**Turgo turbine runner with shaft**

**Who needs it and why**
- Owners of small hydropower stations with 120 m of head. They need a complete rotor to lay in the turbine's bearings.
- Stations run day and night, with fine sand in the water.
- 30 a year. Middle-priced: long life matters, but not at any cost.

**Duty**
- One 82 mm jet at 47 m/s meets the wheel at 22.5° to its plane. The nozzle can be moved nearer to or farther from the shaft.
- At least 215 kW at 1,000 rpm.
- Survives 1,900 rpm if the load is lost. No bending resonance below 2,400 rpm.
- Balance to ISO 21940-11, G6.3.

**Must fit**
- Two split sleeve bearings, journals 100 h6 × 115 mm, centres 916 mm apart. The wheel's inlet face lies 371.5 mm from the free-end bearing's centre.
- The drive-side bearing locates the shaft between thrust faces 186 mm (wheel side) and 138 mm across.
- Oil seal: land of 120 × 30 mm, ending at the flywheel.
- Flywheel: bore 105 × 130 mm, starting 97.5 mm beyond the drive-side bearing's centre.
- Coupling next to it: ISO 775 short shaft end, 95 m6 × 130 mm. 60 mm is free beyond the shaft's end.

**Limits**
- Wheel at most 760 mm across, for the casing.
- At most 270 kg without flywheel and coupling, for the station hoist.
- No water may reach the bearings. The casing has drained chambers round the shaft, and nothing may rub there.

**Service**
- Worn blade edges can be welded up on site without heat treatment.
- The wheel can be taken off and the shaft used again.

**Maker**
- A foundry with a machine shop. It can't pour 13Cr-4Ni steel, and has nobody who grinds blade edges to templates by hand.

# The design

**What the jet does to the rotor**

1. **Loads.** An 82 mm jet at 47 m/s carries 0.248 m³/s. Its power is ½ × 248 kg/s × 47² = 274 kW. I size the rotor for 240 kW, above the 215 kW asked.
   - Torque: 240,000 / 104.7 rad/s = 2.3 kN m.
   - Greatest axial push: 248 × 47 × sin 22.5° = 4.5 kN, toward the drive end.
   - Each blade is struck once a turn, about 5 × 10⁸ times a year. Fatigue at the blade roots therefore governs, not a single load.

**The wheel**

2. **Pitch circle 420 mm.** An impulse wheel works best a little under half the jet's speed. At 1,000 rpm this circle moves at 22 m/s, 0.47 of the jet. The driving force on it is 2.3 kN m / 0.21 m = 11 kN. A 500 mm circle would give the jet more room, but it would run at 0.56 of the jet's speed. With the same 133 mm outside the circle, the wheel would also be 766 mm across, too big for the casing.

3. **Twenty blades.** The jet's footprint is 82 / sin 22.5° = 214 mm long and the blades stand 66 mm apart, so three or four share the load. Seen from a blade, the water arrives at about 40° to the wheel's plane. The blade's middle line starts at 47°, and half the nose's 18° wedge brings its back close to the water's path. The outlet angle is 20°, which turns the water back against the travel and leaves it little swirl. The edge is 0.8 mm thick, so all twenty edges block under 2% of the pitch circle.

4. **A ring round the blades.** With free tips, a blade carrying 3.4 kN at the pitch circle bends its root with 3.4 kN × 71 mm = 240 N m. Held at both ends over a 147 mm span, it sees at best about a quarter of that. The ring is 686 mm across and 66 mm wide, against a blade row 122 mm deep. Farther back the tips are free and water can leave outward. A full-depth ring 17 mm thick would add about 16 kg.

5. **One casting.** Separate blades would each have about 44 mm of hub circumference for a foot, with the joint where fatigue is worst. Welded blades put forty root welds in the same place. Casting hub, blades and ring together allows a large blend instead, 16 to 18 mm high at the hub over the front 34 mm.

6. **Stainless steel 304L.** The harder 13Cr-4Ni can't be poured here, and its weld repairs need heat treatment. Low-carbon 304L can be welded on site without it. The price is a softer edge that sand wears sooner.

**Holding the wheel on the shaft**

7. **Shrink fit, key and nut.** A sliding H6/g6 fit could let the wheel sit 0.028 mm off centre. That is 2.9 mm/s at 1,000 rpm, against the 6.3 allowed, and it could shift after balancing. The seat is therefore 120.07 mm in a 120 H6 bore. A 32 × 18 × 125 key carries torque without relying on the grip: 38 kN over 7 × 93 mm is 59 MPa, and the hub yields at about 200 MPa.

8. **Thrust path.** The jet pushes the hub against a 150 mm shoulder, and the 186 mm collar passes the push to the locating bearing. An M115 × 2 nut keeps the hub there. The seat ends 2 mm inside the hub, so the nut presses on the hub and not on the shaft. A dog-point screw through the nut stands 4 mm deep in the hub and stops it turning.

9. **Getting it off.** Four M16 holes for a puller lie under the nut, out of the water. Everything on the shaft's free side is 115 mm or less, so the 120 mm bore passes over it.

**The shaft**

10. **C45, collars turned from the solid.** The 186 mm collar calls for 190 mm bar, about 300 kg for a shaft of about 100 kg. A 155 mm bar with this collar shrunk on would save about 100 kg of steel. It would also add a ring, a fit and a joint in the thrust path. At 30 a year I accept the chips.

11. **Body 110 mm.** The jet's drive bends the relief behind the thread with 5.8 kN × 0.386 m = 2.2 kN m, or 17 MPa before notch effects. At the coupling the keyway leaves about 86 mm, and torsion there is 18 MPa. Leaving the shaft at 150 mm between shoulder and collar would add about 18 kg. With the full-depth ring as well, the rotor would weigh about 277 kg, too much for the hoist.

12. **Water.** Two grooves on the inlet side and the large collar's flare on the outlet side fling off creeping water into the drained chambers. Nothing touches the shaft there.

**The drive end**

13. **End cap.** One M24 bolt in the shaft's centre pulls a 110 mm cap against the coupling's hub. A 1.5 mm recess keeps the cap's middle off the shaft, so the clamping force goes into the hub. With the coupling fitted, cap, washers and bolt head stand 49.1 mm beyond the shaft.

**Making**

- **Runner:** cast in resin sand round 20 passage cores. Passages open at both ends support each core. It is stress relieved, turned and bore-ground, and its keyway is broached. The noses are poured thick and milled to an edge on five axes, since nobody here grinds them by hand. Then it is polished, passivated and balanced.
- **Shaft:** turned between centres after stress relief; keyways milled; journals, thrust faces and seats ground. Shoulders have radii.
- **Nut:** stainless 304, turned from hollow bar, with thread and clamping face cut in one chucking so that it bears squarely.
- **End cap:** C45, turned from bar, with hole, recess and rim in one chucking.
- **Bought:** three DIN 6885 A keys, the ISO 4028 M8 × 20 lock screw, the M24 × 80 bolt and its wedge-locking washers.

**Assembly**

1. Tap the runner key into the shaft.
2. Heat the hub to 150 °C. The bore grows about 0.27 mm, which clears the seat. Slide the runner on from the free end to its shoulder.
3. When it is cold, tighten the nut on thread sealant. Drill the hub through the nut's tapped hole and fit the lock screw with thread-locking compound.
4. Balance in two planes with half keys in the flywheel and coupling seats.
5. Fit the flywheel and coupling keys, then cap, washers and bolt.
6. On site, take the cap off, fit flywheel and coupling, and refit it at 400 N m.

**Check against the brief**

| Target | Verdict |
|---|---|
| 215 kW at 1,000 rpm | To be tested; sized for 240 kW |
| 1,900 rpm | To be tested. Ring alone: 7,900 × 68² = 37 MPa; blade roots estimated at about 100 MPa, half of yield |
| No resonance below 2,400 rpm | To be tested. Wheel and shaft on rigid bearings give about 7,000 rpm; flywheel and oil films lower it, so the speed must be worked out with both before release |
| G6.3 | To be tested on each rotor |
| Long life, day and night in sandy water | Not shown. Fatigue at the blade roots and in the shaft, with notches and wet steel, must be worked out before release; edge wear is to be tested |
| Bearing, seal, flywheel and coupling sizes | Met: journals 100 h6 × 115 mm, centres 916 mm apart, inlet face at 371.5 mm; thrust faces 186 and 138 mm; seal land 120 × 30 mm; flywheel seat 105 × 130 mm, starting at 97.5 mm; coupling seat 95 m6 × 130 mm |
| Wheel up to 760 mm | Met, 686 mm |
| 270 kg | Met, 243 kg |
| 60 mm beyond the shaft's end | Met, 49.1 mm |
| Dry bearings, nothing rubbing | No rubbing: met. Dryness: to be tested |
| Weld repair on site | Met by 304L |
| Wheel removable | To be tested, with heat and puller |
| Middle price | Not costed |

**Weak spots**

- 304L edges wear sooner than 13Cr-4Ni would.
- Milling the noses takes an estimated 24 hours a wheel.
- The lock screw and the puller holes lie at nearly the same radius. If the nut stops with its screw hole over a puller hole, it has to be turned a little further.
- The shaft is bare carbon steel in spray, so it can rust there, and rust pits start fatigue cracks. This one stays open: the wetted lengths need a protective coating, which isn't in the model yet.

design.py (build123d, millimetres) builds the pieces and their assembly, and ends with product, the parts list, where each made piece names the folder of its shop programs. Its other words: bodies: what moves as one, the first standing still; joins: how the copies of a body hold; order: each copy with the way it comes from, and how far; show: about six seconds of the product at work; stands: false if it is held, hung or bolted down; mounted: what a wall, door or bench holds; spins: how it spins; part_of: the larger machine; yearly: how many are made in a year; spec: the ratings, loads, sizes and flows of such a product; tools: tool points with their payload.

FILE: design.py
"""Turgo runner with shaft: 240 kW at 1,000 rpm from one 82 mm jet under 120 m of head.

Round pieces are built along z. On runner and shaft, z = 0 is the inlet face and the drive end lies toward -z.
"""
from math import acos, degrees, log, radians, sin

from build123d import *


# Runner
RING_D, RING_EDGE_D, RING_W, RING_EDGE_R = 686, 674, 66, 4
RING_LAND = (8, 30)  # depths between which the rim has its full diameter
ROW_D, ROW_BACK_D, ROW_DEPTH, ROW_CORNER_R = 652, 646, 122, 34  # turned outline of the blades behind the ring, its back
RING_FILLET = 6  # where that outline leaves the ring
RECESS_D, RECESS_FLOOR_D, RECESS_DEPTH = 228, 214, 12
BOSS_D, BOSS_FILLET, HUB_END = 190, 12, -160
BORE_D, HUB_CHAMFER = 120, 3  # ground to ISO 286 H6
HUB_KEYWAY = 7.4  # DIN 6885
PULLERS, PULLER_R, FIRST_PULLER = 4, 77, 45  # tapped holes under the nut, for a puller's studs and for eye bolts
PULLER_D, PULLER_DEPTH, PULLER_DRILL, PULLER_DRILL_DEPTH = 16, 32, 14, 40
DOG_HOLE_D, DOG_HOLE_DEPTH = 6, 6  # drilled through the tightened nut, for its lock screw

# Blades
BLADES, FIRST_BLADE, PITCH_R = 20, 91, 210
INLET_ANGLE = 47  # of the camber line to the wheel's plane, on the pitch circle; the nose's back lies along the water's path
OUTLET_ANGLE = 20
INLET_SCOOP = (125, 245)  # radius of a blade's hollow, and how far its centre lies from the axis
OUTLET_SCOOP = (200, 240)
PASSAGE = [  # depth, inner radius, outer radius, blade thickness, height of the blends into hub and ring
    (0, 141, 293, 0.8, 18, 12),  # the knife edge that slices the jet
    (6, 140, 289, 3.4, 18, 14),
    (12, 139, 286, 6, 18, 16),  # the foot of the sharpened nose
    (34, 135, 287, 9, 16, 23),
    (96, 126, 346, 7.5, 13, 28),
    (126, 122, 346, 5, 9, 20),
]
NOSE_ROW = 2
BLEND_RUN, RING_PULL, HUB_PULL = 1.3, 0.8, 1.4  # a blend's length along the ring, and its tangents, for each mm of its height

# Shaft, from the free end to the drive end
BAND_D, BAND_W = 108, 16
JOURNAL_D, JOURNAL_L = 100, 115  # ISO 286 h6, for split sleeve bearings
BODY_D, BODY_END = 110, 314
DRIP_GROOVES, DRIP_R = (21, 28), 1.5
THREAD_D, THREAD_PITCH, THREAD_END = 115, 2, 16  # ISO metric fine, M115 x 2
RELIEF_W, NUT_DRAW = 5, 2  # the seat ends inside the hub, so that the nut bears on the hub alone
SHRINK = 0.07  # r6, so that the hub still grips at runaway speed
SHOULDER_D, SHOULDER_W = 150, 25
THRUST_D, THRUST_W, THRUST_AT = 186, 20, -467
COLLAR_D, COLLAR_W = 138, 10
SEAL_D, SEAL_L = 120, 30  # land for the bearing housing's oil seal
FLYWHEEL_D, FLYWHEEL_L = 105, 130  # ISO 286 r6: the flywheel is shrunk on against its own shoulder
COUPLING_D, COUPLING_L = 95, 130  # ISO 775 / DIN 748 short shaft end, m6; its length places the step
JOURNAL_FIT, SEAT_FIT = -0.01, 0.02  # within h6 and m6
CENTRE_D, CENTRE_CONE_D, CENTRE_DEPTH, CENTRE_ANGLE = 5, 10.6, 11, 60  # DIN 332 A5
TAP_DRILL, TAP_CONE_D, TAP_DEPTH, DRILL_DEPTH = 21, 34.2, 54, 65  # tapped centre M24 after DIN 332 D
EDGE, SHOULDER_EDGE = 1, 0.5

FREE_END = BODY_END + JOURNAL_L + BAND_W
SEAT_AT = -RECESS_DEPTH - NUT_DRAW
THREAD_START = SEAT_AT + RELIEF_W
JOURNAL_AT = THRUST_AT - THRUST_W
COLLAR_AT = JOURNAL_AT - JOURNAL_L
SEAL_AT = COLLAR_AT - COLLAR_W
FLYWHEEL_AT = SEAL_AT - SEAL_L
COUPLING_AT = FLYWHEEL_AT - FLYWHEEL_L
DRIVE_END = COUPLING_AT - COUPLING_L
STEPS = [  # z of a shoulder, its fillet and its chamfer, diameter beyond it
    (FREE_END - BAND_W, 2, EDGE, JOURNAL_D + JOURNAL_FIT),
    (BODY_END, 3, EDGE, BODY_D),
    (THREAD_END, 0.8, 1.5, THREAD_D),
    (THREAD_START, 0.8, 1.5, BODY_D),
    (SEAT_AT, 2, 2, BORE_D + SHRINK),
    (HUB_END, 2.5, EDGE, SHOULDER_D),
    (HUB_END - SHOULDER_W, 16, EDGE, BODY_D),
    (THRUST_AT, 20, EDGE, THRUST_D),
    (JOURNAL_AT, 4, EDGE, JOURNAL_D + JOURNAL_FIT),
    (COLLAR_AT, 4, EDGE, COLLAR_D),
    (SEAL_AT, 3, EDGE, SEAL_D),
    (FLYWHEEL_AT, 2.5, SHOULDER_EDGE, FLYWHEEL_D + SHRINK),
    (COUPLING_AT, 1.2, SHOULDER_EDGE, COUPLING_D + SEAT_FIT),
]

# Parallel keys DIN 6885 A: width, height, length, depth in the shaft, seat diameter, z of the middle
KEYS = {
    "Runner key": (32, 18, 125, 11, BORE_D, SEAT_AT - 66),
    "Flywheel key": (28, 16, 110, 10, FLYWHEEL_D, FLYWHEEL_AT - FLYWHEEL_L / 2),
    "Coupling key": (25, 14, 125, 9, COUPLING_D, COUPLING_AT - COUPLING_L / 2),
}
KEY_CHAMFER, KEY_GRIP = 0.6, 0.04  # the shaft's keyways are P9

# Runner nut
NUT_D, NUT_W, NUT_EDGE = 176, 17, 2
NOSE_FOOT_D, NOSE_D, NUT_H = 140, 128, 23  # nine turns engage, as in a standard shaft nut
THREAD_LEAD_D = 116
NUT_HOLES_R, PIN_HOLE_D, NUT_TURN = 78, 8, -12  # two holes for a face spanner
PIN_HOLE_DEPTH = 10
LOCK_D, LOCK_PITCH, LOCK_L, LOCK_KEY, DOG_D, DOG_L = 8, 1.25, 20, 4, 5.5, 4  # ISO 4028: its dog point stands in the hub

# End cap, which clamps the coupling's hub against its shoulder
CAP_D, CAP_RIM = 110, 12
CAP_BOSS_D, CAP_W, CAP_HOLE_D = 84, 28, 25
CAP_RECESS_D, CAP_DRAW = 96, 1.5  # on a hub that is flush with the shaft's end, the cap's middle stays clear of the shaft
BOLT_D, BOLT_L, BOLT_FLATS, BOLT_HEAD = 24, 80, 36, 15  # ISO 4017, tightened to 400 N m
WASHER_D, WASHER_HOLE_D, WASHER_W = 48.5, 25.3, 4.6  # wedge-locking pair, DIN 25201 wide

ABOVE, BELOW = (Align.CENTER, Align.CENTER, Align.MIN), (Align.CENTER, Align.CENTER, Align.MAX)


def corner(sketch, diameter, z):
    return sketch.vertices().sort_by_distance((diameter / 2, z))[0]


def polar(radius, angle):
    return Vector(radius, 0).rotate(Axis.Z, angle)


def blade_angle(radius, depth, offset):
    """Where round the wheel the first blade lies: its back at a positive offset from its middle, its hollow at a negative one."""
    share = depth / ROW_DEPTH
    inlet, turn = radians(INLET_ANGLE), radians(180 - INLET_ANGLE - OUTLET_ANGLE)
    lean = sin(inlet + turn * share)  # the blade's slope changes evenly from inlet to outlet
    camber = ROW_DEPTH / turn * log(lean / sin(inlet)) + offset * (1 / lean - 1)
    scoop, centre = (a + (b - a) * share for a, b in zip(INLET_SCOOP, OUTLET_SCOOP))
    here, on_pitch = (acos((r**2 + centre**2 - s**2) / (2 * r * centre)) for r, s in ((radius, scoop + offset), (PITCH_R, scoop)))
    return FIRST_BLADE + degrees(camber / PITCH_R + here - on_pitch)


def passage(rows):
    """The waterway between the back of one blade and the hollow of the next: round at the hub, and filleted into the ring."""
    sections = []
    with BuildPart() as waterway:
        for depth, hub_r, ring_r, thickness, hub_blend, ring_blend in rows:
            radii = hub_r + hub_blend, PITCH_R, ring_r - ring_blend
            run = degrees(BLEND_RUN * ring_blend / ring_r)
            start = blade_angle(ring_r, depth, thickness / 2) + run
            end = blade_angle(ring_r, depth, -thickness / 2) + 360 / BLADES - run
            with BuildSketch(Plane.XY.offset(-depth), mode=Mode.PRIVATE) as section:
                with BuildLine():
                    back = ThreePointArc([polar(r, blade_angle(r, depth, thickness / 2)) for r in radii])
                    roof = CenterArc((0, 0), ring_r, start, end - start)
                    hollow = ThreePointArc([polar(r, blade_angle(r, depth, -thickness / 2) + 360 / BLADES) for r in reversed(radii)])
                    for before, after, pull in ((back, roof, RING_PULL * ring_blend), (roof, hollow, RING_PULL * ring_blend),
                                                (hollow, back, HUB_PULL * hub_blend)):
                        Bezier(before @ 1, before @ 1 + (before % 1) * pull, after @ 0 - (after % 0) * pull, after @ 0)
                make_face()
            sections.append(section.sketch)
        loft(sections[:NOSE_ROW + 1])
        loft(sections[NOSE_ROW:])
    return waterway.part


def runner_section():
    land = [(RING_D / 2, -depth) for depth in reversed(RING_LAND)]
    with BuildSketch() as section:
        Polygon((BORE_D / 2, HUB_END), (BOSS_D / 2, HUB_END), (BOSS_D / 2, -ROW_DEPTH), (ROW_BACK_D / 2, -ROW_DEPTH),
                (ROW_D / 2, -RING_W), (RING_EDGE_D / 2, -RING_W), *land, (RING_EDGE_D / 2, 0),
                (RECESS_D / 2, 0), (RECESS_FLOOR_D / 2, -RECESS_DEPTH), (BORE_D / 2, -RECESS_DEPTH), align=None)
        fillet(section.vertices().sort_by(Axis.X)[-4:], RING_EDGE_R)
        fillet(corner(section, ROW_D, -RING_W), RING_FILLET)
        fillet(corner(section, ROW_BACK_D, -ROW_DEPTH), ROW_CORNER_R)
        fillet(corner(section, BOSS_D, -ROW_DEPTH), BOSS_FILLET)
        chamfer([corner(section, BOSS_D, HUB_END), *section.vertices().group_by(Axis.X)[0]], HUB_CHAMFER)
    return section.sketch


def make_runner():
    section = runner_section()
    with BuildPart() as wheel:
        revolve(Plane.XZ * section, Axis.Z)
        with BuildSketch():
            Rectangle(BORE_D / 2 + HUB_KEYWAY, KEYS["Runner key"][0], align=(Align.MIN, Align.CENTER))
        extrude(amount=HUB_END, mode=Mode.SUBTRACT)
        with Locations((0, 0, -RECESS_DEPTH)):
            with PolarLocations(PULLER_R, PULLERS, FIRST_PULLER):
                Hole(PULLER_D / 2, PULLER_DEPTH)
                Hole(PULLER_DRILL / 2, PULLER_DRILL_DEPTH)
            with Locations(polar(NUT_HOLES_R, NUT_TURN)):
                Hole(DOG_HOLE_D / 2, DOG_HOLE_DEPTH)
    return wheel.part.cut(Compound(PolarLocations(0, BLADES) * passage(PASSAGE)))


def shaft_section():
    outline = [(0, FREE_END), (BAND_D / 2, FREE_END)]
    for z, _, _, d in STEPS:
        outline += [(outline[-1][0], z), (d / 2, z)]
    outline += [(outline[-1][0], DRIVE_END), (0, DRIVE_END)]
    with BuildSketch() as section:
        Polygon(*reversed(outline), align=None)
        for z, radius, edge, _ in STEPS:
            root, rim = section.vertices().filter_by_position(Axis.Y, z - 0.1, z + 0.1).sort_by(Axis.X)
            fillet(root, radius)
            chamfer(corner(section, 2 * rim.X, z), edge)
        chamfer([corner(section, BAND_D, FREE_END), corner(section, COUPLING_D, DRIVE_END)], EDGE)
        with Locations([(BODY_D / 2, z) for z in DRIP_GROOVES]):
            Circle(DRIP_R, mode=Mode.SUBTRACT)
    return section.sketch


def keyway_floor(name):
    *_, depth, seat_d, z = KEYS[name]
    return Plane((seat_d / 2 - depth, 0, z), x_dir=(0, 0, 1), z_dir=(1, 0, 0))


def make_shaft():
    section = shaft_section()
    with BuildPart() as shaft:
        revolve(Plane.XZ * section, Axis.Z)
        for name, (width, height, length, *_) in KEYS.items():
            with BuildSketch(keyway_floor(name)):
                SlotOverall(length, width - KEY_GRIP)
            extrude(amount=height, mode=Mode.SUBTRACT)
        with Locations((0, 0, FREE_END)):
            CounterSinkHole(CENTRE_D / 2, CENTRE_CONE_D / 2, CENTRE_DEPTH, CENTRE_ANGLE)
        with Locations(Location((0, 0, DRIVE_END), (180, 0, 0))):
            CounterSinkHole(BOLT_D / 2, TAP_CONE_D / 2, TAP_DEPTH, CENTRE_ANGLE)
            Hole(TAP_DRILL / 2, DRILL_DEPTH)
    return shaft.part


def make_key(name):
    width, height, length, *_ = KEYS[name]
    with BuildPart() as key:
        with BuildSketch():
            SlotOverall(length, width)
        extrude(amount=height)
        chamfer(key.edges().filter_by(Plane.XY), KEY_CHAMFER)
    return key.part


def make_runner_nut():
    with BuildPart() as nut:
        with BuildSketch(Plane.XZ) as section:
            Polygon((THREAD_D / 2, 0), (NUT_D / 2, 0), (NUT_D / 2, NUT_W), (NOSE_FOOT_D / 2, NUT_W),
                    (NOSE_D / 2, NUT_H), (THREAD_D / 2, NUT_H), align=None)
            chamfer(section.vertices().group_by(Axis.X)[-1], NUT_EDGE)
            chamfer(section.vertices().group_by(Axis.X)[0], (THREAD_LEAD_D - THREAD_D) / 2)
        revolve(axis=Axis.Z)
        with Locations((0, NUT_HOLES_R, NUT_W), (0, -NUT_HOLES_R, NUT_W)):
            Hole(PIN_HOLE_D / 2, PIN_HOLE_DEPTH)
        with Locations((NUT_HOLES_R, 0, NUT_W)):
            Hole(LOCK_D / 2)
    return nut.part


def make_end_cap():
    with BuildPart() as cap:
        with BuildSketch(Plane.XZ) as section:
            Polygon((CAP_HOLE_D / 2, -CAP_W), (CAP_BOSS_D / 2, -CAP_W), (CAP_D / 2, CAP_DRAW - CAP_RIM), (CAP_D / 2, CAP_DRAW),
                    (CAP_RECESS_D / 2, CAP_DRAW), (CAP_RECESS_D / 2, 0), (CAP_HOLE_D / 2, 0), align=None)
            chamfer(corner(section, CAP_D, CAP_DRAW), EDGE)
        revolve(axis=Axis.Z)
    return cap.part


def make_lock_screw():
    with BuildPart() as screw:
        Cylinder(LOCK_D / 2, LOCK_L - DOG_L, align=BELOW)
        Cylinder(DOG_D / 2, LOCK_L, align=BELOW)
        with BuildSketch():
            RegularPolygon(LOCK_KEY / 2, 6, major_radius=False)
        extrude(amount=-LOCK_KEY, mode=Mode.SUBTRACT)
    return screw.part


def make_cap_bolt():
    with BuildPart() as bolt:
        Cylinder(BOLT_D / 2, BOLT_L, align=BELOW)
        with BuildSketch():
            RegularPolygon(BOLT_FLATS / 2, 6, major_radius=False)
        extrude(amount=BOLT_HEAD)
    return bolt.part


def make_washer():
    with BuildPart() as washer:
        Cylinder(WASHER_D / 2, WASHER_W, align=ABOVE)
        Hole(WASHER_HOLE_D / 2)
    return washer.part


AXIS_HEIGHT = RING_D / 2
JET_AT = [-ROW_DEPTH / 2, 0, AXIS_HEIGHT - PITCH_R]
ROTOR = Pos(0, 0, AXIS_HEIGHT) * Plane.YZ.location
NUT_PLACE = ROTOR * Location((0, 0, -RECESS_DEPTH), NUT_TURN)
WASHER_PLACE = ROTOR * Location((0, 0, DRIVE_END - CAP_W), (180, 0, 0))

if __name__ == "__main__":
    assembly = Compound(children=[
        ROTOR * make_shaft(),  # Shaft-1
        ROTOR * make_runner(),  # Runner-1
        ROTOR * keyway_floor("Runner key").location * make_key("Runner key"),  # Runner key-1
        ROTOR * keyway_floor("Flywheel key").location * make_key("Flywheel key"),  # Flywheel key-1
        ROTOR * keyway_floor("Coupling key").location * make_key("Coupling key"),  # Coupling key-1
        NUT_PLACE * make_runner_nut(),  # Runner nut-1
        NUT_PLACE * Pos(NUT_HOLES_R, 0, LOCK_L - DOG_L) * make_lock_screw(),  # Lock screw-1
        ROTOR * Pos(0, 0, DRIVE_END) * make_end_cap(),  # End cap-1
        WASHER_PLACE * make_washer(),  # Washer-1
        WASHER_PLACE * Pos(0, 0, WASHER_W) * make_cap_bolt(),  # Cap bolt-1
    ])

product = {
    "name": "Turgo turbine runner with shaft",
    "yearly": 30,
    "part_of": "horizontal Turgo water turbine",
    "stands": False,
    "mounted": ["Shaft-1"],  # its journals lie in the turbine's two bearings
    "pieces": {
        "Shaft": {"folder": "shaft", "material": "steel C45", "finish": "steel",
                  "threads": [{"male": True, "d": THREAD_D, "pitch": THREAD_PITCH, "from": [0, 0, THREAD_START], "to": [0, 0, THREAD_END]}]},
        "Runner": {"folder": "runner", "material": "stainless steel 304L", "finish": "stainless steel"},
        **{name: {"bought": f"parallel key DIN 6885 A {width}x{height}x{length}", "material": "steel C45", "finish": "steel"}
           for name, (width, height, length, *_) in KEYS.items()},
        "Runner nut": {"folder": "runner_nut", "material": "stainless steel 304", "finish": "stainless steel",
                       "threads": [{"male": False, "d": THREAD_D, "pitch": THREAD_PITCH, "from": [0, 0, 0], "to": [0, 0, NUT_H]}]},
        "End cap": {"folder": "end_cap", "material": "steel C45", "finish": "steel"},
        "Lock screw": {"bought": f"dog point set screw ISO 4028 M{LOCK_D}x{LOCK_L}", "material": "stainless steel 316", "finish": "stainless steel",
                       "threads": [{"male": True, "d": LOCK_D, "pitch": LOCK_PITCH, "from": [0, 0, 0], "to": [0, 0, DOG_L - LOCK_L]}]},
        "Washer": {"bought": f"wedge-locking washer pair DIN 25201 M{BOLT_D} wide", "material": "hardened steel", "finish": "zinc steel", "grams": 45},
        "Cap bolt": {"bought": f"ISO4017 M{BOLT_D}x{BOLT_L}"},
    },
    "bodies": {"rotor": ["Shaft-1", "Runner-1"]},
    "joins": [["Runner-1", "Shaft-1", "press"],  # shrunk on hot
              *[[f"{name}-1", "Shaft-1", "press"] for name in KEYS],  # tapped in, and then shut in by their hubs
              ["Lock screw-1", "Runner nut-1", "glue"]],  # screwed in with thread-locking compound
    "spins": {"axis": [1, 0, 0], "at": [0, 0, AXIS_HEIGHT]},  # the jet turns it in the turbine's bearings
    "order": [
        {"put": ["Shaft-1"]},
        {"put": ["Runner key-1"], "from": [0, 1, 0], "travel": 40},
        {"put": ["Runner-1"], "from": [1, 0, 0], "travel": FREE_END - HUB_END + 20},  # its hub heated to 150 C
        {"put": ["Runner nut-1"], "from": [1, 0, 0], "travel": FREE_END + 30},  # screwed home on thread sealant when the hub is cold
        {"put": ["Lock screw-1"], "from": [1, 0, 0], "travel": 40},
        {"put": ["Flywheel key-1", "Coupling key-1"], "from": [0, 1, 0], "travel": 40},
        {"put": ["End cap-1"], "from": [-1, 0, 0], "travel": 40},  # taken off again on site to fit flywheel and coupling
        {"put": ["Washer-1"], "from": [-1, 0, 0], "travel": 40},
        {"put": ["Cap bolt-1"], "from": [-1, 0, 0], "travel": BOLT_L + 20},
    ],
    "show": [{"move": {"spin": 720}, "seconds": 6, "steady": True}],
    "spec": {
        "shaft_kw": 240, "rpm": 1000, "runaway_rpm": 1900, "head_m": 120,
        "balance": "ISO 21940-11 G6.3: the assembled rotor in two planes, with half keys in the free seats",
        "size": [FREE_END - DRIVE_END + CAP_W + WASHER_W + BOLT_HEAD, RING_D, RING_D],
        "grams": 243000,
        "loads": [{"on": "Runner-1", "newtons": 11000, "way": [0, 1, 0], "at": JET_AT},  # the jet's drive, 2.3 kN m
                  {"on": "Runner-1", "newtons": 4500, "way": [-1, 0, 0], "at": JET_AT}],  # and its greatest thrust
        "mates": [["Shaft-1", face, [x, 0, AXIS_HEIGHT], [way, 0, 0]] for face, x, way in (
            (f"journal {JOURNAL_D} h6", BODY_END, 1),
            (f"thrust journal {JOURNAL_D} h6", JOURNAL_AT, -1),
            (f"flywheel seat {FLYWHEEL_D} r6", FLYWHEEL_AT, -1),
            (f"coupling seat {COUPLING_D} m6 x {COUPLING_L}, ISO 775", COUPLING_AT, -1))],
        "swap": {"pull": [0, 0, 1], "grip": "Shaft-1", "release": "bearing caps", "live": False, "tools": True},
    },
}
